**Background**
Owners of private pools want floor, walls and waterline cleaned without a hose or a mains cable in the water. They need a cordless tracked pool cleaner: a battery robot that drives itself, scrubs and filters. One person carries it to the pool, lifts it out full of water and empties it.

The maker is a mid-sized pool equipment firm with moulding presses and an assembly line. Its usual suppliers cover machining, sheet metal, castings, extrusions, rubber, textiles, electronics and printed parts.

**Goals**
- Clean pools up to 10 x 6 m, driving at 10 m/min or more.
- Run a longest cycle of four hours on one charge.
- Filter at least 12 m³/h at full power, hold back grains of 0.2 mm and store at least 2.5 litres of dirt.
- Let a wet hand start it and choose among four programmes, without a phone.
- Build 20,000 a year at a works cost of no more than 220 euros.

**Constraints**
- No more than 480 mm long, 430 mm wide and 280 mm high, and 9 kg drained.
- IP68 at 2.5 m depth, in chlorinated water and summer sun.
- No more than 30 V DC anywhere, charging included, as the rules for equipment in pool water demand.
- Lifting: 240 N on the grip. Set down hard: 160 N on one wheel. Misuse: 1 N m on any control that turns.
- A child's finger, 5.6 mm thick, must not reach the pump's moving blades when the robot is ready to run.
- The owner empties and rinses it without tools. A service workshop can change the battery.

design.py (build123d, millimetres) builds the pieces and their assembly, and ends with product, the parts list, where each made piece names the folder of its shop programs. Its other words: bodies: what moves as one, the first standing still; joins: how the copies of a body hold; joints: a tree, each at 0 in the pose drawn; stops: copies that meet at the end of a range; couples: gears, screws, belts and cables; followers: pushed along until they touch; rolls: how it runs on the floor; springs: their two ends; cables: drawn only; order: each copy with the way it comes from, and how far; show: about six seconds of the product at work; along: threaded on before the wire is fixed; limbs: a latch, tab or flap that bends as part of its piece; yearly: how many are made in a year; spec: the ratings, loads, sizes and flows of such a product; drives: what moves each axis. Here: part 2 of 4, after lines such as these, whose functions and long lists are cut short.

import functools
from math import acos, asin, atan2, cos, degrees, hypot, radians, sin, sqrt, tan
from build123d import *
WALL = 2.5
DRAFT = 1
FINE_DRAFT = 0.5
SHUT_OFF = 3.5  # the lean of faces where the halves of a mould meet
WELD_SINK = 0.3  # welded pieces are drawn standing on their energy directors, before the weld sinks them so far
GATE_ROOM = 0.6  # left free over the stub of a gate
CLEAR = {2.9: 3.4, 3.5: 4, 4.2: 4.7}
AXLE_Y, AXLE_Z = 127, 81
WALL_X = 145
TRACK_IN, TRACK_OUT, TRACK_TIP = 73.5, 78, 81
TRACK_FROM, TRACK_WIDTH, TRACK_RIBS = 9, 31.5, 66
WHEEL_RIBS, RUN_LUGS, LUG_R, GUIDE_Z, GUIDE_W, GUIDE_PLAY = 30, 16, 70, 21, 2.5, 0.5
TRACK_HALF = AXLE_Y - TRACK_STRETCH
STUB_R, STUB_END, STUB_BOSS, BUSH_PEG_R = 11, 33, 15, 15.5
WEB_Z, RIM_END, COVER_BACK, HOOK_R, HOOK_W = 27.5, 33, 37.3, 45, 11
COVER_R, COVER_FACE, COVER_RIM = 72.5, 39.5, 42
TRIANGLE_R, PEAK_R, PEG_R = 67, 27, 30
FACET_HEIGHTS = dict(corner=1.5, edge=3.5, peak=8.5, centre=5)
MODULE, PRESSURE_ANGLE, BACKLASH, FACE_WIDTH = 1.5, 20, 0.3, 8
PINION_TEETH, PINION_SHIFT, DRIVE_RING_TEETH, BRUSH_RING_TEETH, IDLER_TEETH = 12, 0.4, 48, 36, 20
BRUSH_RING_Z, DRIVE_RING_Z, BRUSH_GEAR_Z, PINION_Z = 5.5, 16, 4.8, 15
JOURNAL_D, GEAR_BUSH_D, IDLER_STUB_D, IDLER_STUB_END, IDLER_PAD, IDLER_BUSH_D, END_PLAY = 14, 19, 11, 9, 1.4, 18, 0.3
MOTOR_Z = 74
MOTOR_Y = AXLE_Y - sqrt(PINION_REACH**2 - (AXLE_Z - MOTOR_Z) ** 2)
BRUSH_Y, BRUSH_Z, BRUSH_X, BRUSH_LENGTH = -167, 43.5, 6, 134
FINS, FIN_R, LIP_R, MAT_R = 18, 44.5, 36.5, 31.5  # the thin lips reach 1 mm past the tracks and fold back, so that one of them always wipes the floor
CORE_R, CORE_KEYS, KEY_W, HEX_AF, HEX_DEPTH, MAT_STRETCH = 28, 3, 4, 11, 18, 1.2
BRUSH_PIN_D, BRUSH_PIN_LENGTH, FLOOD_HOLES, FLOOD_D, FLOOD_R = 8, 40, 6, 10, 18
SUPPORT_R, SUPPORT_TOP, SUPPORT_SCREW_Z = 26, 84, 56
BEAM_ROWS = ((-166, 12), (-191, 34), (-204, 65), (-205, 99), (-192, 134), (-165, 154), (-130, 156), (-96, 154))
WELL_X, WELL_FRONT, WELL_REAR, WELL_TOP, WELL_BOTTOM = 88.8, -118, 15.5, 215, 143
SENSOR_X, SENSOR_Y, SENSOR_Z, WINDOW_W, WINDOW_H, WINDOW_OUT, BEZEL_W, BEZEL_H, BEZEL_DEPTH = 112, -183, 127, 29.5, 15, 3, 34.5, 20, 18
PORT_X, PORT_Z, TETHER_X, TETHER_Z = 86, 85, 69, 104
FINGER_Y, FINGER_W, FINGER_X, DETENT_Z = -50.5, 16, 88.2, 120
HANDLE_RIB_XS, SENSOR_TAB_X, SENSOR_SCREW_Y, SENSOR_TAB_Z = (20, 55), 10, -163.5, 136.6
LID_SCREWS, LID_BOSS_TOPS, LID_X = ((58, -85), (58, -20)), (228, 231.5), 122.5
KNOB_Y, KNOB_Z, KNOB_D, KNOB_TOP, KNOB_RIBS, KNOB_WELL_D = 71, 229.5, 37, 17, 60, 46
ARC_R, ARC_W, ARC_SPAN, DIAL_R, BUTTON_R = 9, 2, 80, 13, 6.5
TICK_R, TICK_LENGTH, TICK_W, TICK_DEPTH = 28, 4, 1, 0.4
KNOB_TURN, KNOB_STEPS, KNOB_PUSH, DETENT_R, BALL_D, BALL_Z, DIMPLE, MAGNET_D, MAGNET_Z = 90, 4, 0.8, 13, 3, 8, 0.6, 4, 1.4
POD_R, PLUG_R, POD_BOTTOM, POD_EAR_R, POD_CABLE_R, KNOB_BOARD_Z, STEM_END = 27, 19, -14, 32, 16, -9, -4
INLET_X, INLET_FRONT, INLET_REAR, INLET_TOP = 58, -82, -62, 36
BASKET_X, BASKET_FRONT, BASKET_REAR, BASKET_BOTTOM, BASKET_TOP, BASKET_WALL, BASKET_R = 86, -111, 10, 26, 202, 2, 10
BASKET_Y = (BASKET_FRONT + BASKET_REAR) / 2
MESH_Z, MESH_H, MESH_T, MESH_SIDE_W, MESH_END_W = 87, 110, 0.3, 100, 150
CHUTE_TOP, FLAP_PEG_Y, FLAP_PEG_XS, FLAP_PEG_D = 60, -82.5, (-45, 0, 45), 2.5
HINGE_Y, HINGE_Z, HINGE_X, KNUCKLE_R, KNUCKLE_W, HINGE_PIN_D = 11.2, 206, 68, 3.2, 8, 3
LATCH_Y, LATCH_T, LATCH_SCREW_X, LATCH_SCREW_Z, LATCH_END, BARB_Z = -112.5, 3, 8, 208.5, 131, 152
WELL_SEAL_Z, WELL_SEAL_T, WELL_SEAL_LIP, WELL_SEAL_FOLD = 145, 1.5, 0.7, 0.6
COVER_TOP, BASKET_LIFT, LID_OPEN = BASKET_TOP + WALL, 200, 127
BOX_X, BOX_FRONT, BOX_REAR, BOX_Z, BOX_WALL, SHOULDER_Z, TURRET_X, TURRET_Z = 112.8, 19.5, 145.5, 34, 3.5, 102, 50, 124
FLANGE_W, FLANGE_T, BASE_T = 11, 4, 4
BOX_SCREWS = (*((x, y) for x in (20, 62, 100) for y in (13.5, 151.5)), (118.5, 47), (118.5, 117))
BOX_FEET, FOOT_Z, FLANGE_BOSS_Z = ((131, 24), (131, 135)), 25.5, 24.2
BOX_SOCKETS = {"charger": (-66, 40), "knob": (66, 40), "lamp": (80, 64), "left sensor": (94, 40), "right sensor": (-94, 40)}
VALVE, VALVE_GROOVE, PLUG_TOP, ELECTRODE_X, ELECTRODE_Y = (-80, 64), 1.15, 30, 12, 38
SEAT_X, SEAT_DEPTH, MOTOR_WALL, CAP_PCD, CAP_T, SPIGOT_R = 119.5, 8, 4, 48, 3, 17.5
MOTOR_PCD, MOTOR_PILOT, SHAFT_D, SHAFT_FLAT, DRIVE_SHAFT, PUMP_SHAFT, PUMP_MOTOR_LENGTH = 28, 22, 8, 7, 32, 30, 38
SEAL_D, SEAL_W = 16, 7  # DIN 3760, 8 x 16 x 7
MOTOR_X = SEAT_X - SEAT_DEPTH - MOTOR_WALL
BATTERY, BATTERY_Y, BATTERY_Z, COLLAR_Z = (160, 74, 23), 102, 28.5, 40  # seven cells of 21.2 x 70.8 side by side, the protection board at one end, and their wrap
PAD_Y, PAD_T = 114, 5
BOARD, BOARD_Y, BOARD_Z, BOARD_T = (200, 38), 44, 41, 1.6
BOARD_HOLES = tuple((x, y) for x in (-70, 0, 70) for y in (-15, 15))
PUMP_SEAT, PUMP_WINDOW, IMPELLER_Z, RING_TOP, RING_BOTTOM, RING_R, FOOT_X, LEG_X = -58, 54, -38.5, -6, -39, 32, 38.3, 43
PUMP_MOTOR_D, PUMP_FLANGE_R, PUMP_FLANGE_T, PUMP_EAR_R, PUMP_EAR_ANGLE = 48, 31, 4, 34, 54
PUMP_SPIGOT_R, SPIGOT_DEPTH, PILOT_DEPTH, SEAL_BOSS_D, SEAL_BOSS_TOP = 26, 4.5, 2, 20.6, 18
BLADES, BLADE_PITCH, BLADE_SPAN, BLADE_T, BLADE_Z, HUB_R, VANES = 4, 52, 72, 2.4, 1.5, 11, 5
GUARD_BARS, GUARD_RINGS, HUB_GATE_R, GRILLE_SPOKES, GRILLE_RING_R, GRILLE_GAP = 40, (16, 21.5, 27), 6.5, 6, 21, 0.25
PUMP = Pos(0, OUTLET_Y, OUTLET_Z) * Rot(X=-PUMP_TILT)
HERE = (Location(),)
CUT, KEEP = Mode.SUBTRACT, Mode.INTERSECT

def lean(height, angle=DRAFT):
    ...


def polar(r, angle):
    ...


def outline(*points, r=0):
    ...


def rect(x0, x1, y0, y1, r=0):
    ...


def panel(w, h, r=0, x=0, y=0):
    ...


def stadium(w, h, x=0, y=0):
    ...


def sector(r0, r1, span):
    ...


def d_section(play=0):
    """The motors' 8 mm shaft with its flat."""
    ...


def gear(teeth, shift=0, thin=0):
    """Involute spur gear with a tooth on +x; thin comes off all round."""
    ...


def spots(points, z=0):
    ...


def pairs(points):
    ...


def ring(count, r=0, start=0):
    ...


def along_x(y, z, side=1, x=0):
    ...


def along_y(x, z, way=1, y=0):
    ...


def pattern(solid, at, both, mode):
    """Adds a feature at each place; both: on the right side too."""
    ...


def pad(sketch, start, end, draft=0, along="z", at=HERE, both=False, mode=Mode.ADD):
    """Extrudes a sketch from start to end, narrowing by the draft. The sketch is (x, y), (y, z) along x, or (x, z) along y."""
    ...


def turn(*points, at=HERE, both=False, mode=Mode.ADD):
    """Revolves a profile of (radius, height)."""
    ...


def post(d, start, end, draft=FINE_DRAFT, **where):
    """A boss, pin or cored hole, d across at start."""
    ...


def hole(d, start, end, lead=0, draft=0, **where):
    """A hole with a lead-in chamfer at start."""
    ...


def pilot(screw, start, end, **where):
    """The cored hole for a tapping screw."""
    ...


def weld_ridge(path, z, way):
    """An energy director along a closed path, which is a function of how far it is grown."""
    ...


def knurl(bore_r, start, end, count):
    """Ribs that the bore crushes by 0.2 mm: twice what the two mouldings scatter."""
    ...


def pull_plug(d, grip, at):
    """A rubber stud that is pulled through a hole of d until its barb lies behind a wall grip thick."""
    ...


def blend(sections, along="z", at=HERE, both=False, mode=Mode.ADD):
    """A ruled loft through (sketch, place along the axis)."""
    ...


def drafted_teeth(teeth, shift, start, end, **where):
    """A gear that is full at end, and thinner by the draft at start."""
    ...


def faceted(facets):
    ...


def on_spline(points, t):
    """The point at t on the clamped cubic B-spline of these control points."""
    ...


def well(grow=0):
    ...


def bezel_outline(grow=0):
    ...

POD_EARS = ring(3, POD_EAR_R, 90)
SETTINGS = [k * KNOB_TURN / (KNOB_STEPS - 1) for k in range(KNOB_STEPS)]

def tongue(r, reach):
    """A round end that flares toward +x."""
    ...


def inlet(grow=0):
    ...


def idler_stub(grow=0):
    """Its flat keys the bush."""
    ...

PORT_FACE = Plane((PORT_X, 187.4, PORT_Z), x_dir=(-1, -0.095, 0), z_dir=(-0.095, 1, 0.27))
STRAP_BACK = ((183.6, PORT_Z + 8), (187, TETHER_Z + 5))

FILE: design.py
def make_port_cap():
    stud, (root, tip) = along_y(TETHER_X, TETHER_Z), STRAP_BACK
    with BuildPart() as strap:
        pad(outline((TETHER_X - 3, root[1]), (TETHER_X + 4, root[1]), (TETHER_X + 4, tip[1]), (TETHER_X - 3.5, tip[1]), r=2), 175, 200, along="y")
        pad(outline(root, tip, (tip[0] + WALL, tip[1]), (root[0] + WALL, root[1])), TETHER_X - 5, TETHER_X + 5, along="x", mode=KEEP)
    with BuildPart() as cap:
        pad(panel(43, 23, 2.5, PORT_X, PORT_Z), 175, 200, along="y")
        pad(panel(120, 120), 0, WALL, at=[Location(PORT_FACE)], mode=KEEP)
        add(strap.part)
        turn((0, 170), (1.6, 170), (2.7, 172), (2.1, 172.6), (2.1, 187), (0, 187), at=[stud])
        turn((2.6, 188.8), (5.4, 188.8), (5.4, 169.5), (4.6, 168.5), (2.6, 168.5), at=[along_y(PORT_X, PORT_Z)])  # seals in the socket
    return cap.part


SENSOR_BOX, SENSOR_DEPTH, SENSOR_BOARD, SENSOR_BOARD_Z = (33, 19), 12, (28, 14.4), -8
EYE_X, EYE_Y, EYE, WINDOW_BACK = 7.5, 0.6, (6, 4.4), WINDOW_OUT - 1.5  # the receiver's place, and the emitter's opposite


def bezel_air(rise=0):
    """What lies before the bezel's face, which follows the front beam half a millimetre proud."""
    beam = [Vector(0, y, z) for y, z in BEAM_ROWS]
    face = [(p.Z - SENSOR_Z + 0.3, SENSOR_Y - p.Y + 0.4 + rise) for p in (on_spline(beam, t) for t in (2.4, 2.85, 3.25))]
    with BuildPart() as air:
        with BuildSketch(Plane.YZ):
            with BuildLine():
                ThreePointArc(*face)
                Polyline(face[-1], (60, face[-1][1]), (60, 60), (-60, 60), (-60, face[0][1]), face[0])
            make_face()
        extrude(amount=60, both=True)
    return air.part


def make_sensor_bezel():
    with BuildPart() as bezel:
        pad(bezel_outline(), BEZEL_DEPTH, 0, DRAFT)
        add(bezel_air(), mode=CUT)
        pad(panel(WINDOW_W + 0.8, WINDOW_H + 0.8, 1.8), BEZEL_DEPTH, 0, DRAFT, mode=CUT)
    return bezel.part


def eye(grow=0):
    return panel(EYE[0] + 2 * grow, EYE[1] + 2 * grow, 0.8 + grow)


def make_sensor_housing():
    """Black to the eye, clear to infrared."""
    w, h = SENSOR_BOX
    with BuildPart() as cup:
        pad(panel(w, h, 2.5), -SENSOR_DEPTH, 0, DRAFT)
        pad(panel(WINDOW_W, WINDOW_H, 1.5), 0, WINDOW_OUT, DRAFT)
        pad(panel(w - 3.6, h - 3.6, 1), -SENSOR_DEPTH, -1.5, DRAFT, mode=CUT)
        pad(panel(WINDOW_W - 3.4, WINDOW_H - 3.4, 0.8), -1.5, WINDOW_BACK, DRAFT, mode=CUT)
        pad(panel(2, 5, 0, w / 2 - 2.4), -1.5, SENSOR_BOARD_Z + BOARD_T, DRAFT, both=True)
        blend([(eye(0.15), WINDOW_BACK), (eye(0.05), WINDOW_BACK - 1.2)], at=[Pos(EYE_X, EYE_Y)])  # the hood is pushed over this
    return cup.part


def make_sensor_hood():
    """Carbon-black rubber, shut on board and window: the receiver sees only what comes in from outside. Drawn free.."""
    with BuildPart() as hood:
        pad(eye(1.2) - eye(), 0, WINDOW_BACK - SENSOR_BOARD_Z - BOARD_T + 0.3)
    return hood.part


def make_sensor_back():
    w, h = SENSOR_BOX
    with BuildPart() as back:
        pad(panel(w, h, 2.5), -SENSOR_DEPTH, -SENSOR_DEPTH - 1.8)
        pad(panel(w - 3.9, h - 3.9, 1) - panel(w - 6.5, h - 6.5, 0.5), -SENSOR_DEPTH, -SENSOR_DEPTH + 1.5)
        weld_ridge(lambda grow: panel(w - 1.8 + 2 * grow, h - 1.8 + 2 * grow, 1.6 + grow), -SENSOR_DEPTH, 1)
        pad(panel(1.6, 5, 0, w / 2 - 3.2), -SENSOR_DEPTH, SENSOR_BOARD_Z, DRAFT, both=True)
        post(7, -SENSOR_DEPTH, -SENSOR_DEPTH - 5, DRAFT)
        top, screw = SENSOR_TAB_Z - SENSOR_Z, SENSOR_Y - SENSOR_SCREW_Y + WELD_SINK
        pad(rect(SENSOR_TAB_X - 3.8, SENSOR_TAB_X + 3.8, top - WALL, top), -SENSOR_DEPTH, screw - 3.5, FINE_DRAFT, both=True)  # forked tabs for the screws
        pad(tongue(CLEAR[2.9] / 2, 6), top - 4, top + 1, along="y", at=[Pos(SENSOR_TAB_X, 0, screw) * Rot(Y=90)], both=True, mode=CUT)
        hole(3.4, -SENSOR_DEPTH - 5, -SENSOR_DEPTH + 1, 0, FINE_DRAFT)  # the cable is potted here
    return back.part


def make_sensor_board():
    with BuildPart() as board:
        pad(panel(*SENSOR_BOARD, 1.5), 0, BOARD_T)
    return board.part


# ---------------------------------------------------------------- knob

MAGNET_ANGLE = 90 - KNOB_TURN / 2
ARCS, CEILING, HOLDER_D = ring(3, 0, 90), KNOB_TOP - 2.2, 6.2


def make_knob():
    r, track = KNOB_D / 2, BALL_Z + BALL_D / 2 - DIMPLE
    holder = [Rot(Z=MAGNET_ANGLE) * Pos(DETENT_R, 0)]
    with BuildPart() as knob:
        turn((0, STEM_END), (3.3, STEM_END), (3.7, STEM_END + 0.4), (3.9, CEILING), (r - 2.4, CEILING), (r - 2.2, 2), (r - 0.5, 2), (r - 0.7, KNOB_TOP - 2.6), (r - 2.2, KNOB_TOP - 0.4),
             (r - 4, KNOB_TOP), (DIAL_R + 0.2, KNOB_TOP), (DIAL_R, KNOB_TOP - 0.4), (0, KNOB_TOP - 0.4))
        pad(outline((r - 1.2, -0.6), (r, -0.4), (r, 0.4), (r - 1.2, 0.6)), 2, KNOB_TOP - 2.8, FINE_DRAFT, at=ring(KNOB_RIBS))
        pad(sector(ARC_R - ARC_W / 2 - 0.1, ARC_R + ARC_W / 2 + 0.1, ARC_SPAN + 1), CEILING, KNOB_TOP, at=ARCS, mode=CUT)
        turn((BUTTON_R - 0.4, KNOB_TOP), (BUTTON_R - 0.2, KNOB_TOP - 0.7), (BUTTON_R + 0.2, KNOB_TOP - 0.7), (BUTTON_R + 0.4, KNOB_TOP), mode=CUT)
        pad(rect(-TICK_W / 2, TICK_W / 2, -r, -DIAL_R - 0.6), KNOB_TOP - 2 * TICK_DEPTH, KNOB_TOP, mode=CUT)  # the pointer
        # detent tracks, magnet holder and screw hole
        pad(sector(DETENT_R - 1.6, DETENT_R + 1.6, KNOB_TURN + 22), CEILING, track, 2, at=ring(2, 0, -KNOB_TURN / 2))
        with Locations(*(Rot(Z=side - a) * Pos(DETENT_R, 0, BALL_Z) for side in (0, 180) for a in SETTINGS)):
            Sphere(BALL_D / 2, rotation=(90, 0, 0), mode=CUT)
        pad(tongue(HOLDER_D / 2, 3.6), CEILING, 2, FINE_DRAFT, at=holder)
        post(HOLDER_D - 0.3, 2, MAGNET_Z, at=holder)
        hole(MAGNET_D + 0.05, MAGNET_Z, MAGNET_Z + 2, at=holder)
        post(2.8, MAGNET_Z + 2, CEILING, at=holder, mode=CUT)
        pilot(3.5, STEM_END, CEILING - 0.5)
    return knob.part


def make_knob_light():
    with BuildPart() as light:
        turn((ARC_R - 2.2, CEILING), (ARC_R + 0.6, CEILING), (ARC_R + 0.5, 4), (ARC_R - 1.4, 4))
        pad(sector(ARC_R - ARC_W / 2, ARC_R + ARC_W / 2, ARC_SPAN), CEILING, KNOB_TOP - 0.3, at=ARCS)
    return light.part


STOP_SPAN = MAGNET_ANGLE - degrees(asin((HOLDER_D - 0.1) / 2 / DETENT_R))
BOARD_PADS = ring(3, 21.5, 90)


def make_knob_pod():
    """A dry room under the knob: magnet and light work through its roof.."""
    towers = ring(2, DETENT_R)
    with BuildPart() as pod:
        turn((4, 4), (6.2, 4), (6.3, 0), (PLUG_R - 0.2, 0), (PLUG_R - 0.2, -WALL), (POD_R - 0.2, -WALL), (POD_R, POD_BOTTOM), (POD_R - 2.3, POD_BOTTOM), (POD_R - 2.5, -2 * WALL), (PLUG_R - 2.5, -2 * WALL),
             (PLUG_R - 2.6, -WALL), (8.2, -WALL), (8.1, POD_BOTTOM), (6.2, POD_BOTTOM), (6.1, STEM_END), (3.9, STEM_END))
        pad(stadium(14, 8, -3), POD_BOTTOM, POD_BOTTOM + WALL, at=POD_EARS)
        turn((POD_R - 6, POD_BOTTOM), (POD_R - 2.3, POD_BOTTOM), (POD_R - 2.5, -2 * WALL), (POD_R - 6, -2 * WALL), mode=CUT)
        hole(CLEAR[2.9], POD_BOTTOM - 1, POD_BOTTOM + 3, at=POD_EARS)
        post(BALL_D + 2.6, 0, BALL_Z + BALL_D / 2 - DIMPLE - KNOB_PUSH, at=towers)
        blend([(sector(DETENT_R - t, DETENT_R + t, STOP_SPAN), z) for t, z in ((1.8, 0), (1.7, 5))], at=[Rot(Z=STOP_SPAN / 2)], both=True)  # the magnet's holder stops on these webs
        post(BALL_D + 0.4, BALL_Z + 1, SPRING_SEAT, at=towers, mode=CUT)
        post(3, -2 * WALL, KNOB_BOARD_Z + BOARD_T, at=BOARD_PADS)
        pad(rect(-1, 1, -POD_R + 2, -POD_R + 5), -2 * WALL, KNOB_BOARD_Z - 1, FINE_DRAFT)  # keys the board
    return pod.part


def make_pod_cover():
    cable = [Pos(0, -POD_CABLE_R)]
    with BuildPart() as cover:
        turn((6.2, POD_BOTTOM - 2), (POD_R, POD_BOTTOM - 2), (POD_R, POD_BOTTOM), (POD_R - 2.45, POD_BOTTOM), (POD_R - 2.6, POD_BOTTOM + 1.5), (POD_R - 3.8, POD_BOTTOM + 1.5), (POD_R - 3.9, POD_BOTTOM), (6.2, POD_BOTTOM))
        post(3, POD_BOTTOM, KNOB_BOARD_Z, at=BOARD_PADS)
        for r in (7.2, POD_R - 1.2):
            weld_ridge(lambda grow: stadium(0, 2 * (r + grow)), POD_BOTTOM, 1)
        post(8, POD_BOTTOM, POD_BOTTOM - 5, DRAFT, at=cable)
        hole(4, POD_BOTTOM + 1, POD_BOTTOM - 6, at=cable)  # the cable is potted here
    return cover.part


def make_knob_board():
    with BuildPart() as board:
        turn((8.8, 0), (24, 0), (24, BOARD_T), (8.8, BOARD_T))
        pad(rect(-1.3, 1.3, -26, -21.7), -1, 3, mode=CUT)
    return board.part


# ---------------------------------------------------------------- tracks and wheels

def round_track(share, r):
    """The place at this share of the track's length, measured at radius r from the top of the bend on -x; its y points outward."""
    run, bend = 2 * TRACK_HALF, radians(180) * r
    half, distance = divmod(share * 2 * (run + bend), run + bend)
    place = Pos(distance - TRACK_HALF, 0) if distance <= run else Pos(TRACK_HALF, 0) * Rot(Z=-degrees((distance - run) / r))
    return Rot(Z=180 * half) * place


LUG_COUNT, LUG_PITCH_R = 2 * RUN_LUGS + WHEEL_RIBS, 2 * AXLE_Y / RUN_LUGS * WHEEL_RIBS / radians(360)
LUGS = [round_track((k + 0.5) / LUG_COUNT, LUG_PITCH_R) for k in range(LUG_COUNT)]
LUG_GAP = [GUIDE_Z - TRACK_FROM + k * (GUIDE_W / 2 + GUIDE_PLAY) for k in (-1, 1)]


def lug(grow=0):
    return outline((-5.4 - grow, TRACK_IN + 0.5), (-4.4 - grow, LUG_R - grow), (4.4 + grow, LUG_R - grow), (5.4 + grow, TRACK_IN + 0.5))


def make_track():
    """Polyurethane of 85 Shore A, drawn free. Its lugs lie by turns on either side of the wheels' guide rings, and hold it on both ways."""
    rib = lambda inset: outline((-2.6, TRACK_OUT - 0.5), (2.6, TRACK_OUT - 0.5), (0.9 + inset * 0.5, TRACK_TIP - inset), (-0.9 - inset * 0.5, TRACK_TIP - inset))
    with BuildPart() as track:
        pad(stadium(2 * (TRACK_HALF + TRACK_OUT), 2 * TRACK_OUT) - stadium(2 * (TRACK_HALF + TRACK_IN), 2 * TRACK_IN), 0, TRACK_WIDTH)
        blend([(rib(1.2), 0), (rib(0), 1.2), (rib(0), TRACK_WIDTH - 3), (rib(2.6), TRACK_WIDTH)], at=[round_track(k / TRACK_RIBS, TRACK_OUT) for k in range(TRACK_RIBS)])
        pad(lug(), 0, LUG_GAP[0], at=LUGS[::2])
        pad(lug(), LUG_GAP[1], RIM_END - TRACK_FROM - GUIDE_PLAY, at=LUGS[1::2])
    return track.part


CORNERS, WHEEL_GATES = ring(3, 0, -90), ring(3, 38, 90)


def make_wheel():
    """Hidden by its cover."""
    small, large = (MODULE * (teeth / 2 - 1.25) - WALL for teeth in (BRUSH_RING_TEETH, DRIVE_RING_TEETH))
    step, web = DRIVE_RING_Z + FACE_WIDTH, WEB_Z + WALL
    with BuildPart() as brush_ring:
        drafted_teeth(BRUSH_RING_TEETH, 0, BRUSH_RING_Z, DRIVE_RING_Z, at=[Rot(Z=90)])
        hole(2 * small + 1, BRUSH_RING_Z, DRIVE_RING_Z)
    with BuildPart() as wheel:
        turn((14.2, 3.3), (17.5, 3.3), (18, BRUSH_RING_Z), (small + 1, BRUSH_RING_Z), (small + 1, DRIVE_RING_Z), (large + 1, DRIVE_RING_Z), (large + 1, step), (38, step), (38.1, WEB_Z), (66.7, WEB_Z),
             (67, TRACK_FROM), (69.45, TRACK_FROM), (69.6, GUIDE_Z), (69.45, RIM_END), (66.8, RIM_END), (66.7, web), (35.6, web), (35.5, step + WALL), (large + 0.1, step + WALL),
             (large, DRIVE_RING_Z + WALL), (small + 0.1, DRIVE_RING_Z + WALL), (small, BRUSH_RING_Z + WALL), (16.3, BRUSH_RING_Z + WALL), (16, STUB_END), (13.5, STUB_END), (13.8, 3.7))
        pad(stadium(0, 2 * TRACK_IN - 0.6) - stadium(0, 137), GUIDE_Z - GUIDE_W / 2, GUIDE_Z + GUIDE_W / 2)  # the guide ring
        pad(gear(DRIVE_RING_TEETH) - stadium(0, 2 * large + 1), DRIVE_RING_Z, step, at=[Rot(Z=90)])
        add(brush_ring.part)
        for end in (TRACK_FROM, RIM_END):
            pad(outline((68.5, -2.2), (TRACK_IN, -1.5), (TRACK_IN, 1.5), (68.5, 2.2)), GUIDE_Z, end, FINE_DRAFT, at=ring(WHEEL_RIBS, 0, 90))
        for r0, r1, z in ((15.5, small + 1, BRUSH_RING_Z + 1), (small, large + 1, DRIVE_RING_Z + 1)):
            pad(rect(r0, r1, -0.9, 0.9), z, step + WALL, FINE_DRAFT, at=ring(6))
        post(4.2, web - 1, RIM_END, DRAFT, at=WHEEL_GATES)
        hole(24, WEB_Z - 1, web + 1, at=ring(6, 54.2))  # the brush gear comes out through these
        pad(rect(HOOK_R - 3.2, HOOK_R, -5.2, 5.2), WEB_Z - 1, web + 1, at=CORNERS, mode=CUT)
    return wheel.part


def make_wheel_bush():
    with BuildPart() as bush:
        turn((STUB_R + 0.6, 0), (19.5, 0), (19.5, 3), (13.55, 3), (13.25, STUB_END - 0.6), (12.7, STUB_END), (STUB_R - 0.2, STUB_END), (STUB_R + 0.1, 0.5))
        hole(4.3, -1, 3, at=ring(2, BUSH_PEG_R, 90))
    return bush.part


def make_wheel_disc():
    under = STUB_END + 0.4
    with BuildPart() as disc:
        turn((CLEAR[4.2] / 2, STUB_BOSS), (7.3, STUB_BOSS), (7.9, STUB_BOSS + 0.6), (8.3, under), (17, under), (17, under + WALL), (5.8, under + WALL), (5.4, STUB_BOSS + WALL), (CLEAR[4.2] / 2, STUB_BOSS + WALL))
        pad(rect(-1.8, 1.8, 7.5, STUB_R - 0.5), under, STUB_END - 3)
    return disc.part


def make_wheel_cover():
    back = COVER_BACK
    with BuildPart() as arm:
        pad(outline((HOOK_R - 0.05, back), (HOOK_R - 0.15, WEB_Z), (HOOK_R + 0.6, WEB_Z - 0.4), (HOOK_R + 0.6, WEB_Z - 0.8), (HOOK_R - 0.8, WEB_Z - 3), (HOOK_R - 1.5, WEB_Z - 3), (HOOK_R - 1.7, back)),
            -HOOK_W, HOOK_W, along="y")
        pad(panel(12, HOOK_W, 0, HOOK_R), back, WEB_Z - 4, SHUT_OFF, mode=KEEP)
    with BuildPart() as cover:
        turn((0, COVER_FACE), (COVER_R - 5, COVER_FACE), (COVER_R - 2.2, COVER_RIM), (COVER_R - 0.8, COVER_RIM), (COVER_R - 0.1, COVER_RIM - 0.8), (COVER_R + 0.1, RIM_END), (COVER_R - 2, RIM_END),
             (COVER_R - 2.2, back), (0, back))
        # hooks, whose catches slope so that the cover can be prised off, their windows and the holes for the triangle's pegs
        pattern(arm.part, CORNERS, False, Mode.ADD)
        pad(rect(HOOK_R - 0.05, HOOK_R + 3, -HOOK_W / 2, HOOK_W / 2), back, COVER_FACE, at=CORNERS, mode=CUT)
        hole(3.2, COVER_FACE, back - 1, 0.3, at=ring(3, PEG_R, -90))
    return cover.part


def facets(drop=0):
    h = {name: z - drop for name, z in FACET_HEIGHTS.items()}
    corners = [polar(TRIANGLE_R, -90 + 120 * k) for k in range(3)]
    faces = [[(*corner, -4) for corner in corners]]
    for k in range(3):
        a, b, mid = corners[k], corners[(k + 1) % 3], (*polar(TRIANGLE_R / 2, 120 * k - 30), h["edge"])
        faces.append([(*a, -4), (*b, -4), (*b, h["corner"]), mid, (*a, h["corner"])])
        for corner, angle in ((a, 120 * k - 60), (b, 120 * k)):
            tip, peak, centre = (*corner, h["corner"]), (*polar(PEAK_R, angle), h["peak"]), (0, 0, h["centre"])
            faces += [(tip, mid, peak), (mid, centre, peak), (centre, tip, peak)]
    return faceted(faces)


def make_triangle(staked=True):
    pegs, grip = ring(3, PEG_R, -90), COVER_FACE - COVER_BACK
    with BuildPart() as room:
        add(facets(WALL))
        pad(outline(*(polar(TRIANGLE_R - 5, -90 + 120 * k) for k in range(3))), -1, 9, 3, mode=KEEP)
    with BuildPart() as triangle:
        add(facets())
        split(bisect_by=Plane.XY)
        add(room.part, mode=CUT)
        post(5, 2.4, 0, at=pegs)  # pegs, whose ends are melted into heads behind the cover
        post(3, 0, -grip - (1 if staked else 2.8), at=pegs)
        if staked:
            post(5, -grip, -grip - 1, at=pegs)
    return triangle.part


def make_gear_bush():
    """Its flange and the gear's shoulder hold it in the wall.."""
    r, bore = GEAR_BUSH_D / 2 + 0.04, JOURNAL_D / 2 + 0.2
    with BuildPart() as bush:
        turn((bore, -4.6), (r - 0.5, -4.6), (r, -2.9), (r, 0), (r + 2, 0), (r + 2, 2.5), (r - 0.2, 2.5), (r - 0.3, BRUSH_GEAR_Z - 0.4), (bore + 0.08, BRUSH_GEAR_Z - 0.4))
        knurl(GEAR_BUSH_D / 2, 0, -2.9, 12)
    return bush.part

def make_pinion():
    start, shaft_end, top = SEAT_X + CAP_T + 2.5 - WALL_X, MOTOR_X + DRIVE_SHAFT - WALL_X, PINION_Z + FACE_WIDTH
    with BuildPart() as pinion:
        drafted_teeth(PINION_TEETH, PINION_SHIFT, PINION_Z, top)
        turn((0, start), (JOURNAL_D / 2 - 0.7, start), (JOURNAL_D / 2 - 0.2, start + 0.5), (JOURNAL_D / 2 + 0.05, BRUSH_GEAR_Z), (JOURNAL_D / 2 + 0.55, BRUSH_GEAR_Z),
             (JOURNAL_D / 2 + 0.63, PINION_Z), (0, PINION_Z))
        pad(d_section(0.14), start, shaft_end, FINE_DRAFT, mode=CUT)
        turn((0, start), (SHAFT_D / 2 + 0.5, start), (SHAFT_D / 2, start + 0.5), (0, start + 0.5), mode=CUT)
        post(9.6, top, shaft_end + WALL, mode=CUT)
        hole(3.3, shaft_end - 1, shaft_end + 3)
    return pinion.part


def make_idler():
    top, bore = BRUSH_GEAR_Z + FACE_WIDTH, IDLER_BUSH_D + 0.3
    with BuildPart() as idler:
        drafted_teeth(IDLER_TEETH, 0, BRUSH_GEAR_Z, top)
        post(bore + 4.6, BRUSH_GEAR_Z, IDLER_PAD + END_PLAY)
        hole(bore, top, IDLER_PAD, 0.4, FINE_DRAFT)
    return idler.part


def make_idler_bush():
    """Screwed on the chassis's stub. It bears the idler over its whole width, and its flange keeps it on.."""
    r, foot, flange = IDLER_BUSH_D / 2, IDLER_PAD + 0.2, BRUSH_GEAR_Z + FACE_WIDTH + END_PLAY
    with BuildPart() as bush:
        turn((0, foot), (r - 0.5, foot), (r - 0.1, foot + 0.4), (r, flange), (r + 2, flange), (r + 2, flange + 1.5), (r - 2.4, flange + 1.5), (r - 2.6, IDLER_STUB_END + WALL), (0, IDLER_STUB_END + WALL))
        pad(idler_stub(0.1), foot, IDLER_STUB_END, FINE_DRAFT, mode=CUT)
        hole(CLEAR[3.5], IDLER_STUB_END - 1, flange)
    return bush.part


def hexagon(af):
    return outline(*(polar(af / sqrt(3), 60 * k) for k in range(6)))


def make_brush_gear():
    core_end, top = BRUSH_X + BRUSH_LENGTH - WALL_X, BRUSH_GEAR_Z + FACE_WIDTH
    with BuildPart() as pinion:
        drafted_teeth(PINION_TEETH, PINION_SHIFT, BRUSH_GEAR_Z, top, at=[Rot(Z=180 / PINION_TEETH)])
        turn((0, core_end), (JOURNAL_D / 2 - 0.35, core_end), (JOURNAL_D / 2 - 0.05, core_end + 0.3), (JOURNAL_D / 2 + 0.05, BRUSH_GEAR_Z), (0, BRUSH_GEAR_Z))
        pad(hexagon(HEX_AF), core_end, core_end - HEX_DEPTH + GATE_ROOM, FINE_DRAFT)
        chamfer(pinion.faces().sort_by(Axis.Z)[0].edges(), 0.5)
        post(8.4, top, core_end - HEX_DEPTH + WALL, DRAFT, mode=CUT)
        hole(CLEAR[3.5], core_end - HEX_DEPTH - 1, core_end)
    return pinion.part


# ---------------------------------------------------------------- brushes

CORE_FOOT = CORE_R + lean(BRUSH_LENGTH - 2, FINE_DRAFT)
FLOOD_RING = ring(FLOOD_HOLES, FLOOD_R, 180 / FLOOD_HOLES)  # holes in both ends: the roller fills as the robot sinks, and drains as it is lifted


def make_brush_mat():
    with BuildPart() as mat:
        with BuildSketch():
            Circle(MAT_R)
            with PolarLocations(0, FINS):
                add(outline((MAT_R - 1, -2), (LIP_R, -0.6), (FIN_R, -0.4), (FIN_R, 0.4), (LIP_R, 0.6), (MAT_R - 1, 2)))
        extrude(amount=BRUSH_LENGTH)
        post(2 * CORE_FOOT - MAT_STRETCH, 0, BRUSH_LENGTH, mode=CUT)
        pad(rect(CORE_R - 1, CORE_FOOT + 1, -KEY_W / 2 - 0.1, KEY_W / 2 + 0.1), 0, 60, FINE_DRAFT, at=ring(CORE_KEYS), mode=CUT)
    return mat.part


def make_brush_core():
    socket, inner = BRUSH_LENGTH - HEX_DEPTH, BRUSH_LENGTH - WALL
    with BuildPart() as core:
        turn((CORE_FOOT, 2), (CORE_R, BRUSH_LENGTH - 1), (CORE_R - 1, BRUSH_LENGTH), (0, BRUSH_LENGTH), (0, socket - 13), (3.5, socket - 13), (3.6, socket - WALL), (8.2, socket - WALL), (8.4, inner),
             (CORE_R - WALL, inner), (CORE_FOOT - WALL, 2.5), (CORE_FOOT - WALL + 0.5, 2))
        pad(rect(CORE_R - 1, CORE_FOOT + 0.9, -KEY_W / 2, KEY_W / 2), 2, 59, FINE_DRAFT, at=ring(CORE_KEYS))
        pad(hexagon(HEX_AF + 0.2), BRUSH_LENGTH, socket, FINE_DRAFT, mode=CUT)
        pilot(3.5, socket, socket - 14)
        hole(FLOOD_D, BRUSH_LENGTH, inner - 1, 0, DRAFT, at=FLOOD_RING)
    return core.part


def make_brush_end():
    r, bore, deep = CORE_FOOT - WALL - 0.05, BRUSH_PIN_D / 2 + 0.15, BRUSH_PIN_LENGTH / 2 - BRUSH_X + 0.6
    with BuildPart() as cap:
        turn((0, deep), (bore, deep), (bore + 0.13, -0.2), (bore + 0.6, -0.7), (7.5, -0.7), (8, 0), (CORE_FOOT - 0.2, 0), (CORE_FOOT - 0.2, 2), (r, 2), (r - 0.08, 11), (r - 0.7, 12), (r - 2, 12), (r - 2.2, 2.2),
             (bore + 2.5, 2.2), (bore + 2.2, deep + 2.2), (0, deep + 2.2))
        knurl(CORE_FOOT - WALL, 2, 9, 18)
        pad(rect(bore + 1.5, r - 1.5, -0.7, 0.7), 2, 9, FINE_DRAFT, at=ring(FLOOD_HOLES))
        hole(FLOOD_D, 3, 0, 0, DRAFT, at=FLOOD_RING)
    return cap.part


def support_outline(inset):
    r, rear = SUPPORT_R - inset, BRUSH_Y + 9
    with BuildSketch() as sketch:
        with BuildLine():
            Polyline((BRUSH_Y, BRUSH_Z - r), (rear, BRUSH_Z - r - 0.2), (rear, SUPPORT_TOP - inset), (BRUSH_Y - r, SUPPORT_TOP - inset - 0.5), (BRUSH_Y - r, BRUSH_Z))
            RadiusArc((BRUSH_Y, BRUSH_Z - r), (BRUSH_Y - r, BRUSH_Z), r)
        make_face()
    return sketch.sketch


def make_support_cap():
    """Slides over the chassis's rib and shuts the brushes' pin in."""
    rear, screw = BRUSH_Y + 9, [along_y(0, SUPPORT_SCREW_Z)]
    with BuildPart() as room:
        pad(support_outline(2.4), -5, 5, along="x")
        pad(rect(-2.3, 2.3, 0, 100), rear, BRUSH_Y - SUPPORT_R, FINE_DRAFT, along="y", mode=KEEP)
        pad(outline((BRUSH_Y, SUPPORT_SCREW_Z - 4.6), (BRUSH_Y, SUPPORT_SCREW_Z + 4.6), (BRUSH_Y - 30, SUPPORT_SCREW_Z + 5), (BRUSH_Y - 30, SUPPORT_SCREW_Z - 5)), -5, 5, along="x", mode=CUT)
    with BuildPart() as cap:
        pad(support_outline(0), -5, 5, along="x")
        pad(rect(-4.7, 4.7, 0, 100), rear, BRUSH_Y - SUPPORT_R - 1, FINE_DRAFT, along="y", mode=KEEP)
        add(room.part, mode=CUT)
        pad(tongue(BRUSH_PIN_D / 2 + 0.05, 10), -6, 6, along="x", at=[Pos(0, BRUSH_Y, BRUSH_Z)], mode=CUT)
        post(6, rear, BRUSH_Y, at=screw, mode=CUT)
        post(6.5, BRUSH_Y - SUPPORT_R, BRUSH_Y - WALL, at=screw, mode=CUT)
        hole(CLEAR[2.9], BRUSH_Y + 1, BRUSH_Y - 4, at=screw)
    return cap.part


# ---------------------------------------------------------------- basket

def basket_rim(inset=0):
    return rect(-BASKET_X + inset, BASKET_X - inset, BASKET_FRONT + inset, BASKET_REAR - inset, BASKET_R - inset)


MESH_IN = BASKET_WALL + lean(BASKET_TOP - MESH_Z)
SIDE_MESHES = [along_x(BASKET_Y, MESH_Z, side, BASKET_X - MESH_IN) * Rot(X=DRAFT) for side in (1, -1)]
END_MESHES = [along_y(0, MESH_Z, way, y - way * MESH_IN) * Rot(X=DRAFT) for way, y in ((1, BASKET_REAR), (-1, BASKET_FRONT))]
WELL_SEAL_IN = lean(BASKET_TOP - WELL_SEAL_Z)


def make_basket():
    """Moulded over its four cloths, which lie flush in its walls.."""
    rows = [MESH_Z + k * (MESH_H / 4 - 0.5) for k in (1, -1)]
    side = BASKET_X - lean(BASKET_TOP - DETENT_Z)
    with BuildPart() as basket:
        pad(basket_rim(), BASKET_TOP, BASKET_BOTTOM, DRAFT)
        pad(basket_rim(BASKET_WALL), BASKET_TOP, BASKET_BOTTOM + BASKET_WALL, DRAFT, mode=CUT)
        for z in rows:
            for k in (1, -1):
                pad(panel(41, 47, 3, BASKET_Y + k * 25, z), BASKET_X, BASKET_X - 7, 2, along="x", both=True, mode=CUT)
            for x in (-49, 0, 49):
                pad(panel(44, 47, 3, x, z), BASKET_REAR, BASKET_REAR - 7, 2, along="y", mode=CUT)
                pad(panel(44, 47, 3, x, z), BASKET_FRONT, BASKET_FRONT + 7, 2, along="y", mode=CUT)
        for width, places in ((MESH_SIDE_W, SIDE_MESHES), (MESH_END_W, END_MESHES)):
            pad(panel(width, MESH_H, 3), -0.2, MESH_T, at=places, mode=CUT)
        for z, way in ((WELL_SEAL_Z, -1), (WELL_SEAL_Z + WELL_SEAL_T, 1)):  # the seal sits between these ribs
            pad(basket_rim(WELL_SEAL_IN - 1.2) - basket_rim(WELL_SEAL_IN + 1), z, z + way * 1.4)
        # the inlet chute goes over the chassis's spigot and carries the flap
        pad(inlet(5.1), BASKET_BOTTOM + 1, CHUTE_TOP, DRAFT)
        pad(inlet(3.1), BASKET_BOTTOM, CHUTE_TOP - BASKET_WALL, DRAFT, mode=CUT)
        pad(rect(-INLET_X + 1, INLET_X - 1, FLAP_PEG_Y + 3.5, INLET_REAR + 1.5, 3), CHUTE_TOP - 3, CHUTE_TOP + 1, mode=CUT)
        hole(FLAP_PEG_D, CHUTE_TOP, CHUTE_TOP - 3, 0.3, at=spots((x, FLAP_PEG_Y) for x in FLAP_PEG_XS))
        # detent ribs, the latch's barbs and the hinge knuckles
        pad(outline((side - 1, DETENT_Z + 0.5), (side + 0.2, DETENT_Z + 0.5), (side + 1.9, DETENT_Z - 1.9), (side + 1.9, DETENT_Z - 2.7), (side - 1, DETENT_Z - 8)), FINGER_Y - 1.5, FINGER_Y + 1.5, along="y", both=True)
        wall = BASKET_FRONT + lean(BASKET_TOP - BARB_Z) + 0.5
        pad(outline((wall, BARB_Z), (LATCH_Y - 1.2, BARB_Z), (LATCH_Y - 1.2, BARB_Z + 1), (wall, BARB_Z + 8.5)), -0.9, 0.9, along="x", at=spots((x, 0) for x in (-5, 0, 5)))
        with BuildSketch(Plane.YZ.offset(HINGE_X - KNUCKLE_W)):
            add(stadium(0, 2 * KNUCKLE_R, HINGE_Y, HINGE_Z))
            add(outline((HINGE_Y - KNUCKLE_R, HINGE_Z), (HINGE_Y - KNUCKLE_R, BASKET_TOP), (BASKET_REAR - 0.6, BASKET_TOP - 3), (HINGE_Y + KNUCKLE_R - 0.5, HINGE_Z - 1.7)))
        pattern(extrude(amount=KNUCKLE_W, mode=Mode.PRIVATE), HERE, True, Mode.ADD)
        hole(HINGE_PIN_D - 0.06, HINGE_X, HINGE_X - KNUCKLE_W - 1, 0.3, at=[along_x(HINGE_Y, HINGE_Z)], both=True)
    return basket.part


def mesh(width):
    with BuildPart() as cloth:
        pad(panel(width, MESH_H, 3), 0, MESH_T)
    return cloth.part


def make_side_mesh():
    return mesh(MESH_SIDE_W)


def make_end_mesh():
    return mesh(MESH_END_W)


def make_basket_seal():
    """Stretched round the basket."""
    edge = WELL_SEAL_FOLD - lean(WELL_TOP - WELL_SEAL_Z, FINE_DRAFT)
    with BuildPart() as seal:
        blend([(well(edge - 2.5), 0), (well(edge), WELL_SEAL_T - WELL_SEAL_LIP), (well(edge), WELL_SEAL_T)])
        pad(basket_rim(WELL_SEAL_IN + 0.2), 0, WELL_SEAL_T, mode=CUT)
        pad(rect(-14.5, 14.5, WELL_FRONT - 5, LATCH_Y), 0, WELL_SEAL_T, mode=CUT)
    return seal.part


def make_inlet_flap():
    """Keeps the dirt in when the pump stops.."""
    with BuildPart() as flap:
        pad(rect(-INLET_X - 3.5, INLET_X + 3.5, -4.6, INLET_REAR + 4.5 - FLAP_PEG_Y, 3), 0, 1)
        pull_plug(FLAP_PEG_D, BASKET_WALL, spots((x, 0) for x in FLAP_PEG_XS))
    return flap.part


def make_basket_cover():
    inner, latch = HINGE_X - KNUCKLE_W - 0.4, [along_y(k * LATCH_SCREW_X, LATCH_SCREW_Z) for k in (1, -1)]
    with BuildPart() as cover:
        pad(basket_rim(), BASKET_TOP, COVER_TOP)
        pad((basket_rim(BASKET_WALL + 0.5) - basket_rim(BASKET_WALL + 2.2)) & rect(-100, 100, BASKET_FRONT, -10), BASKET_TOP, BASKET_TOP - 3)
        pad(rect(inner, HINGE_X + 0.4, HINGE_Y - 6.5, BASKET_REAR + 1), BASKET_TOP - 1, COVER_TOP + 1, both=True, mode=CUT)  # the basket's air leaves here
        for y in (-100, BASKET_Y, -8):
            pad(panel(140, 1.8, 0, 0, y), COVER_TOP, COVER_TOP + 5, DRAFT)
        with BuildSketch(Plane.YZ.offset(inner - KNUCKLE_W)):
            add(stadium(0, 2 * KNUCKLE_R, HINGE_Y, HINGE_Z))
            add(outline((HINGE_Y - 7, COVER_TOP - 0.5), (HINGE_Y - 1.2, COVER_TOP - 1.5), (HINGE_Y - 2.2, HINGE_Z + 2.2)))
        pattern(extrude(amount=KNUCKLE_W, mode=Mode.PRIVATE), HERE, True, Mode.ADD)
        hole(HINGE_PIN_D + 0.3, inner, inner - KNUCKLE_W - 1, 0.3, at=[along_x(HINGE_Y, HINGE_Z)], both=True)
        pad(outline((LATCH_Y, BASKET_TOP), (LATCH_Y + WALL, BASKET_TOP), (LATCH_Y + WALL - 0.2, LATCH_SCREW_Z + 4), (LATCH_Y, LATCH_SCREW_Z + 4)), -14, 14, along="x")
        pad(rect(LATCH_SCREW_X - 2.7, LATCH_SCREW_X + 2.7, LATCH_Y + 1, LATCH_Y + 9), COVER_TOP - 1, LATCH_SCREW_Z + 2.8, DRAFT, both=True)
        pilot(2.9, LATCH_Y, LATCH_Y + 10, at=latch)
        post(11, COVER_TOP, COVER_TOP + 1.5, at=spots(pairs(LID_SCREWS)))
        hole(7.7, COVER_TOP + 1.5, COVER_TOP, 0.4, at=spots(pairs(LID_SCREWS)))
        hole(CLEAR[3.5] + 0.2, BASKET_TOP - 1, COVER_TOP + 1, at=spots(pairs(LID_SCREWS)))
    return cover.part


def make_latch():
    """A leaf that the thumb lifts off the basket's barbs.."""
    barb, end = BARB_Z - LATCH_SCREW_Z, LATCH_END - LATCH_SCREW_Z
    with BuildPart() as leaf:
        pad(rect(-14, 14, end, 4, 3), 0, LATCH_T)
        pad(rect(-7, 7, barb - 0.6, barb + 10, 1), -1, 3, mode=CUT)
        pad(outline((end, LATCH_T - 1.5), (end + 6, LATCH_T), (end, LATCH_T)), -15, 15, along="x", mode=CUT)  # leads it past the rim seal
        hole(CLEAR[2.9], -1, 3, at=spots(pairs(((LATCH_SCREW_X, 0),))))
    return leaf.part


# ---------------------------------------------------------------- motor box and pump

SHAFT_SEATS = [along_x(MOTOR_Y, MOTOR_Z, side, SEAT_X) for side in (1, -1)]
PUMP_PLACE = PUMP * Pos(0, 0, PUMP_SEAT)
CAP_EARS, MOTOR_HOLES, PUMP_EARS = ring(4, CAP_PCD / 2), ring(4, MOTOR_PCD / 2, 45), ring(4, PUMP_EAR_R, PUMP_EAR_ANGLE)
PAD_TOP = BATTERY_Z + BATTERY[2] + PAD_T - 1.5


def box_plan(grow, half=BOX_X, r=10):
    return rect(-half - grow, half + grow, BOX_FRONT - grow, BOX_REAR + grow, r + grow)


def box_body(inset, slope):
    with BuildPart() as body:
        pad(box_plan(-inset), BOX_Z, SHOULDER_Z - inset, DRAFT)
        pad(box_plan(-inset, TURRET_X + 1.5), BOX_Z, TURRET_Z - inset, DRAFT)
        split(bisect_by=Plane(PUMP).offset(PUMP_SEAT - SEAT_DEPTH - slope), keep=Keep.BOTTOM)
        pad(box_plan(-inset), BOX_Z, BATTERY_Z + BATTERY[2] + 1.5 + BOX_WALL - inset, DRAFT)  # a step in the slope clears the battery
    return body.part


def o_ring_mouth(r):
    """The mouth of a bore for a spigot of radius r, with the room that squeezes a 2 mm O-ring by 22 %."""
    return (0, 0), (r + 2, 0), (r + 1.55, -0.5), (r + 1.55, -3), (r + 0.2, -3)


def shaft_seat(places):
    """Takes a motor from behind, and the seal cap with its O-ring from the front."""
    turn(*o_ring_mouth(SPIGOT_R), (SPIGOT_R + 0.1, -SEAT_DEPTH), (MOTOR_PILOT / 2 + 0.15, -SEAT_DEPTH),
         (MOTOR_PILOT / 2 + 0.1, -SEAT_DEPTH - MOTOR_WALL - 0.1), (0, -SEAT_DEPTH - MOTOR_WALL - 0.1), at=places, mode=CUT)
    hole(3.5, -SEAT_DEPTH, -SEAT_DEPTH - MOTOR_WALL - 1, 0, FINE_DRAFT, at=[seat * screw for seat in places for screw in MOTOR_HOLES])
    pilot(2.9, 0, -SEAT_DEPTH, at=[seat * ear for seat in places for ear in CAP_EARS])


def box_room():
    with BuildPart() as room:
        add(box_body(BOX_WALL, MOTOR_WALL))
        pad(stadium(0, 39, MOTOR_Y, MOTOR_Z) + outline((MOTOR_Y - 19.5, MOTOR_Z), (MOTOR_Y + 19.5, MOTOR_Z), (MOTOR_Y + 20.2, 110), (MOTOR_Y - 20.2, 110)), 0, 5, along="x",
            at=[Pos(MOTOR_X, 0, MOTOR_Z + 18) * Rot(Y=-0.6) * Pos(0, 0, -MOTOR_Z - 18)], both=True, mode=CUT)
        pad(panel(5, 30, 0, 0, MOTOR_Z + 2), MOTOR_X, BOX_X, along="x", at=spots((0, MOTOR_Y + k * MOTOR_PCD / sqrt(8)) for k in (1, -1)), both=True, mode=CUT)  # square seats for the motor
        pad(rect(-1.7, 1.7, PAD_Y - 12, BOX_REAR), 95, PAD_TOP, FINE_DRAFT, at=spots(pairs(((32, 0), (64, 0)))), mode=CUT)  # ribs that hold the battery down
    return room.part


def make_box_housing():
    electrodes = spots(pairs(((ELECTRODE_X, ELECTRODE_Y),)))
    with BuildPart() as housing:
        add(box_body(0, 0))
        pad(box_plan(FLANGE_W), BOX_Z, BOX_Z + FLANGE_T, DRAFT)
        for x in (-82, -36, 0, 36, 82):
            blend([(rect(x - 1.5, x + 1.5, BOX_FRONT - 8, BOX_FRONT + 1), BOX_Z + FLANGE_T), (rect(x - 0.8, x + 0.8, BOX_FRONT - 1.5, BOX_FRONT + 2), SHOULDER_Z - 4)])
        post(43.6, -SEAT_DEPTH - 1.5, 0, DRAFT, at=SHAFT_SEATS)
        post(7, -SEAT_DEPTH - 1.5, 0, DRAFT, at=[seat * ear for seat in SHAFT_SEATS for ear in CAP_EARS])
        post(7, TURRET_Z, TURRET_Z + 4, DRAFT, at=electrodes)
        add(box_room(), mode=CUT)
        shaft_seat(SHAFT_SEATS)
        hole(PUMP_WINDOW, -SEAT_DEPTH + 1, -SEAT_DEPTH - MOTOR_WALL - 1, at=[PUMP_PLACE])
        hole(CLEAR[3.5] + 0.1, BOX_Z + FLANGE_T, BOX_Z, 0, DRAFT, at=spots(pairs(BOX_SCREWS)))
        hole(12.4, SHOULDER_Z, SHOULDER_Z - 5, 0, FINE_DRAFT, at=spots((*BOX_SOCKETS.values(), VALVE)))
        hole(3.1, TURRET_Z + 4, TURRET_Z - 5, 0.3, at=electrodes)  # the electrodes are set in epoxy
    return housing.part


def make_pump_seat():
    """Welded into the housing's slope. The pump's motor goes in through it from outside.."""
    legs, under, bottom, bore = spots(pairs(((LEG_X, 0),))), WELD_SINK - SEAT_DEPTH, -SEAT_DEPTH - MOTOR_WALL, PUMP_MOTOR_D / 2 + 0.6
    with BuildPart() as seat:
        pad(stadium(2 * LEG_X + 11, 2 * PUMP_FLANGE_R + 5), under, under + WALL)
        turn((0, under), (PUMP_WINDOW / 2 - 0.1, under), (PUMP_WINDOW / 2 - 0.15, bottom + 0.5), (PUMP_WINDOW / 2 - 0.6, bottom), (0, bottom))
        post(2 * PUMP_FLANGE_R, under, 0, DRAFT)
        pad(stadium(10, 7, -1.5), under, 0, DRAFT, at=PUMP_EARS)
        post(7, under, 0, DRAFT, at=legs)
        turn(*o_ring_mouth(PUMP_SPIGOT_R), (PUMP_SPIGOT_R + 0.1, -SPIGOT_DEPTH - 0.5), (bore + 0.1, -SPIGOT_DEPTH - 1.5), (bore, bottom), (0, bottom), mode=CUT)
        pilot(2.9, 0, -SEAT_DEPTH, at=PUMP_EARS + legs)
        weld_ridge(lambda grow: stadium(0, PUMP_WINDOW + 2 + 2 * grow), under, -1)
    return seat.part


MOTOR_BORE_D, PILOT_BORE_D, SEAL_LIP_D, MOTOR_SCREW_HOLE = PUMP_MOTOR_D + 0.5, MOTOR_PILOT + 0.05, SHAFT_D + 1.5, 3.2
SEAL_FLOOR, LEAD_IN, CASTING_STOCK = PILOT_DEPTH + 2 * SEAL_W, 0.5, 0.5


def flange_spigot(stock=0):
    """The turned outside of the pump flange, as (radius, height), from the spigot's end to the joint face."""
    r = PUMP_SPIGOT_R + stock
    return (r - LEAD_IN, -SPIGOT_DEPTH), (r, LEAD_IN - SPIGOT_DEPTH), (r, -stock)


def flange_bore(stock=0):
    """Its turned inside: the seats of the motor, of its pilot and of the seals."""
    motor, pilot, seal = (d / 2 - stock for d in (MOTOR_BORE_D, PILOT_BORE_D, SEAL_D))
    return ((motor + LEAD_IN, -SPIGOT_DEPTH), (motor, LEAD_IN - SPIGOT_DEPTH), (motor, -stock), (pilot + LEAD_IN, -stock), (pilot, LEAD_IN - stock), (pilot, PILOT_DEPTH - stock),
            (seal + LEAD_IN, PILOT_DEPTH - stock), (seal, PILOT_DEPTH + 2 * LEAD_IN - stock), (seal, SEAL_FLOOR - stock), (SEAL_LIP_D / 2, SEAL_FLOOR - stock))


def make_pump_flange(stock=0):
    """Carries the pump's motor and gives its heat to the stream. Two seals with grease between them lie behind the lip of its boss.
    With stock it is the casting.."""
    with BuildPart() as flange:
        turn((0, -SPIGOT_DEPTH), *flange_spigot(stock), (PUMP_FLANGE_R, -stock), (PUMP_FLANGE_R, PUMP_FLANGE_T), (SEAL_BOSS_D / 2, PUMP_FLANGE_T), (SEAL_BOSS_D / 2, SEAL_BOSS_TOP - 1),
             (SEAL_BOSS_D / 2 - 1, SEAL_BOSS_TOP), (0, SEAL_BOSS_TOP))
        fillet([e for e in flange.edges().filter_by(GeomType.CIRCLE) if abs(e.radius - SEAL_BOSS_D / 2) < 0.01 and e.center().Z < PUMP_FLANGE_T + 1], 0.6)
        pad(stadium(11, 7, -2), -stock, CAP_T, at=PUMP_EARS)
        turn((0, -SPIGOT_DEPTH), *flange_bore(stock), (SEAL_LIP_D / 2, SEAL_BOSS_TOP), (0, SEAL_BOSS_TOP), mode=CUT)
        if not stock:
            hole(MOTOR_SCREW_HOLE, -1, PUMP_FLANGE_T + 1, at=MOTOR_HOLES)
            hole(CLEAR[2.9], -1, CAP_T + 1, at=PUMP_EARS)
    return flange.part


def gasket_path(width):
    return box_plan(-BOX_WALL / 2 + 1 + width / 2) - box_plan(-BOX_WALL / 2 + 1 - width / 2)


GROOVE_W, GROOVE_DEPTH, GASKET_W, GASKET_H = 3.4, 2.2, 2.2, 2.8


def make_box_base():
    under, (length, width, _) = BOX_Z - BASE_T, BATTERY
    screws, posts = spots(pairs(BOX_SCREWS)), spots((x, BOARD_Y + y) for x, y in BOARD_HOLES)
    with BuildPart() as base:
        pad(box_plan(FLANGE_W), under, BOX_Z, DRAFT)
        pad(stadium(24, 12, -6), under, BOX_Z, DRAFT, at=spots(BOX_FEET), both=True)
        pad(panel(length + 7, width + 7, 6, 0, BATTERY_Y), under, BATTERY_Z - 3.5, DRAFT)
        pad(box_plan(-BOX_WALL - 0.3) - box_plan(-BOX_WALL - 2), BOX_Z, COLLAR_Z, DRAFT)  # leads the housing on, and keeps wires off the gasket
        pad(panel(length + 5, width + 5, 5, 0, BATTERY_Y), BOX_Z, COLLAR_Z, DRAFT)
        pad(panel(length + 1.6, width + 1.6, 3, 0, BATTERY_Y), COLLAR_Z, BATTERY_Z, DRAFT, mode=CUT)
        pad(gasket_path(GROOVE_W), BOX_Z, BOX_Z - GROOVE_DEPTH, mode=CUT)
        pad(rect(-1.2, 1.2, BOX_FRONT - 8, BATTERY_Y - width / 2 - 2), under, BATTERY_Z - 3.5, DRAFT, at=spots((x, 0) for x in (-82, -41, 0, 41, 82)))
        post(7.6, under, FLANGE_BOSS_Z, DRAFT, at=screws)
        pilot(3.5, BOX_Z, FLANGE_BOSS_Z - 1, at=screws)
        post(6.4, BOX_Z, BOARD_Z, DRAFT, at=posts)
        pad(rect(-2.2, 2.2, 0, 4.5), BOX_Z, COLLAR_Z, DRAFT, at=posts[1::2])  # the rear posts are tied to the collar
        pilot(2.9, BOARD_Z, BOX_Z - 1.6, at=posts)
        turn((0, FOOT_Z), (4.2, FOOT_Z), (4.7, FOOT_Z + 0.5), (4.8, under), (4.6, FOOT_Z + 16.5), (0, FOOT_Z + 16.5), at=spots(pairs(BOX_FEET)))
        pilot(4.2, FOOT_Z, FOOT_Z + 14.5, at=spots(pairs(BOX_FEET)))
    return base.part


def make_box_gasket():
    """Drawn free."""
    with BuildPart() as gasket:
        pad(gasket_path(GASKET_W), 0, GASKET_H)
    return gasket.part


def make_seal_cap():
    floor = CAP_T - SEAL_W
    with BuildPart() as cap:
        pad(stadium(0, 44) + [place * stadium(12, 7.6, -2.2) for place in CAP_EARS], 0, CAP_T)
        turn((SPIGOT_R, 0), (SPIGOT_R, -3.8), (SPIGOT_R - 0.5, -4.5), (SPIGOT_R - 2.3, -4.5), (SPIGOT_R - 2.5, 0))
        post(SEAL_D + 5, 0, floor - 2, DRAFT)
        hole(SEAL_D, CAP_T, floor, 0.5)
        hole(SHAFT_D + 1.5, floor + 1, floor - 3)
        hole(CLEAR[2.9], -1, CAP_T + 1, at=CAP_EARS)
    return cap.part


def make_battery_pad():
    """Drawn free."""
    with BuildPart() as foam:
        pad(panel(140, 28, 3), 0, PAD_T)
    return foam.part


def make_main_board():
    with BuildPart() as board:
        pad(panel(*BOARD, 3), 0, BOARD_T)
        hole(3.2, -1, 3, at=spots(BOARD_HOLES))
    return board.part


def blade(low, high, r0=HUB_R - 1, r1=RING_R - 1):
    """A piece of a left-hand screw surface, between these heights over its leading edge: turned anticlockwise, seen from the outlet, it drives the water out."""
    with BuildPart() as vane:
        with BuildLine() as path:
            Helix(BLADE_PITCH, BLADE_PITCH * BLADE_SPAN / 360, r1, lefthand=True)
        sweep((Plane.XZ * rect(r0, r1, low, high)).face(), path.line, is_frenet=True)
    return vane.part


def make_impeller():
    shaft_end = PUMP_SEAT + PUMP_SHAFT - IMPELLER_Z
    top = BLADE_Z + BLADE_PITCH * BLADE_SPAN / 360 + BLADE_T + 0.5
    with BuildPart() as impeller:
        turn((0, 0), (6.4, 0), (6.6, shaft_end), (HUB_R - 2.4, shaft_end), (HUB_R - 2.2, 0), (HUB_R - 0.1, 0), (HUB_R, BLADE_Z - 0.5), (HUB_R - 0.13, top), (HUB_R - 2.2, top),
             (HUB_R - 2.3, shaft_end + WALL), (0, shaft_end + WALL))
        pattern(blade(0, BLADE_T), [place * Pos(0, 0, BLADE_Z) for place in ring(BLADES)], False, Mode.ADD)
        pad(d_section(0.12), 0, shaft_end, FINE_DRAFT, mode=CUT)
        turn((0, 0), (SHAFT_D / 2 + 0.5, 0), (SHAFT_D / 2, 0.5), (0, 0.5), mode=CUT)
        hole(3.3, shaft_end - 1, shaft_end + 3)
    return impeller.part


def make_guide_ring():
    """The impeller's duct, with vanes that take the swirl out of the jet.."""
    feet = spots(pairs(((LEG_X, 0),)))
    with BuildPart() as duct:
        turn((RING_R, RING_TOP - 14), (RING_R + 0.15, RING_TOP), (RING_R + 2.2, RING_TOP), (RING_R + 2.6, RING_BOTTOM + 4), (RING_R + 5.7, RING_BOTTOM + 2), (RING_R + 5.7, RING_BOTTOM), (RING_R + 2.6, RING_BOTTOM),
             (RING_R + 0.8, RING_BOTTOM + 2), (RING_R + 0.15, RING_BOTTOM + 5))
        turn((0, RING_TOP), (HUB_R - 0.2, RING_TOP), (HUB_R, RING_TOP - 14), (HUB_R - 2.2, RING_TOP - 14), (HUB_R - 2.4, RING_TOP - WALL), (3.7, RING_TOP - WALL), (3.5, RING_TOP - 13), (0, RING_TOP - 13))
        pad(rect(HUB_R - 1, RING_R + 1, -1.1, 1.1), RING_TOP - 14, RING_TOP - 1, 2, at=ring(VANES, 0, 90))
        for r in GUARD_RINGS:  # with gaps under 4.5 mm they keep a child's finger off the blades
            turn((r - 0.7, RING_TOP - 14), (r + 0.7, RING_TOP - 14), (r + 0.55, RING_TOP - 7), (r - 0.55, RING_TOP - 7))
        for y in (-5.5, 5.5):
            blend([(rect(FOOT_X, LEG_X + 5, y - 1.4, y + 1.4), PUMP_SEAT + 1), (rect(RING_R + 5.2, LEG_X + 1, y - 1.2, y + 1.2), RING_BOTTOM)], both=True)
            blend([(rect(RING_R + 2.4, LEG_X + 1, y - 1.2, y + 1.2), RING_BOTTOM), (rect(RING_R + 0.6, RING_R + 3.5, y - 0.9, y + 0.9), RING_TOP - 8)], both=True)
        pad(rect(FOOT_X, LEG_X + 5, -7, 7), PUMP_SEAT - 1, PUMP_SEAT + WALL, both=True)
        bars = [bar for bar in ring(GUARD_BARS) if not 4 < abs((bar * Pos(RING_R, 0)).position.Y) < 6]  # the legs fill the other four places
        blend([(rect(RING_R + 6, RING_R + 7.9, -1, 1), PUMP_SEAT), (rect(RING_R + 5.5, RING_R + 7.7, -0.8, 0.8), RING_BOTTOM + 1.8)], at=bars)  # keep fingers out of the inlet
        turn((RING_R + 5.8, PUMP_SEAT + 1.5), (RING_R + 7.1, PUMP_SEAT + 1.5), (RING_R + 7, PUMP_SEAT - 4), (RING_R + 5.9, PUMP_SEAT - 4))  # the hoop that ties the bars, clear of the flange's ears
        hole(7, PUMP_SEAT - 1, PUMP_SEAT, 0.3, at=feet)
        hole(CLEAR[2.9], PUMP_SEAT - 1, PUMP_SEAT + 3, at=feet)
        pilot(3.5, RING_TOP, RING_TOP - 14)
    return duct.part
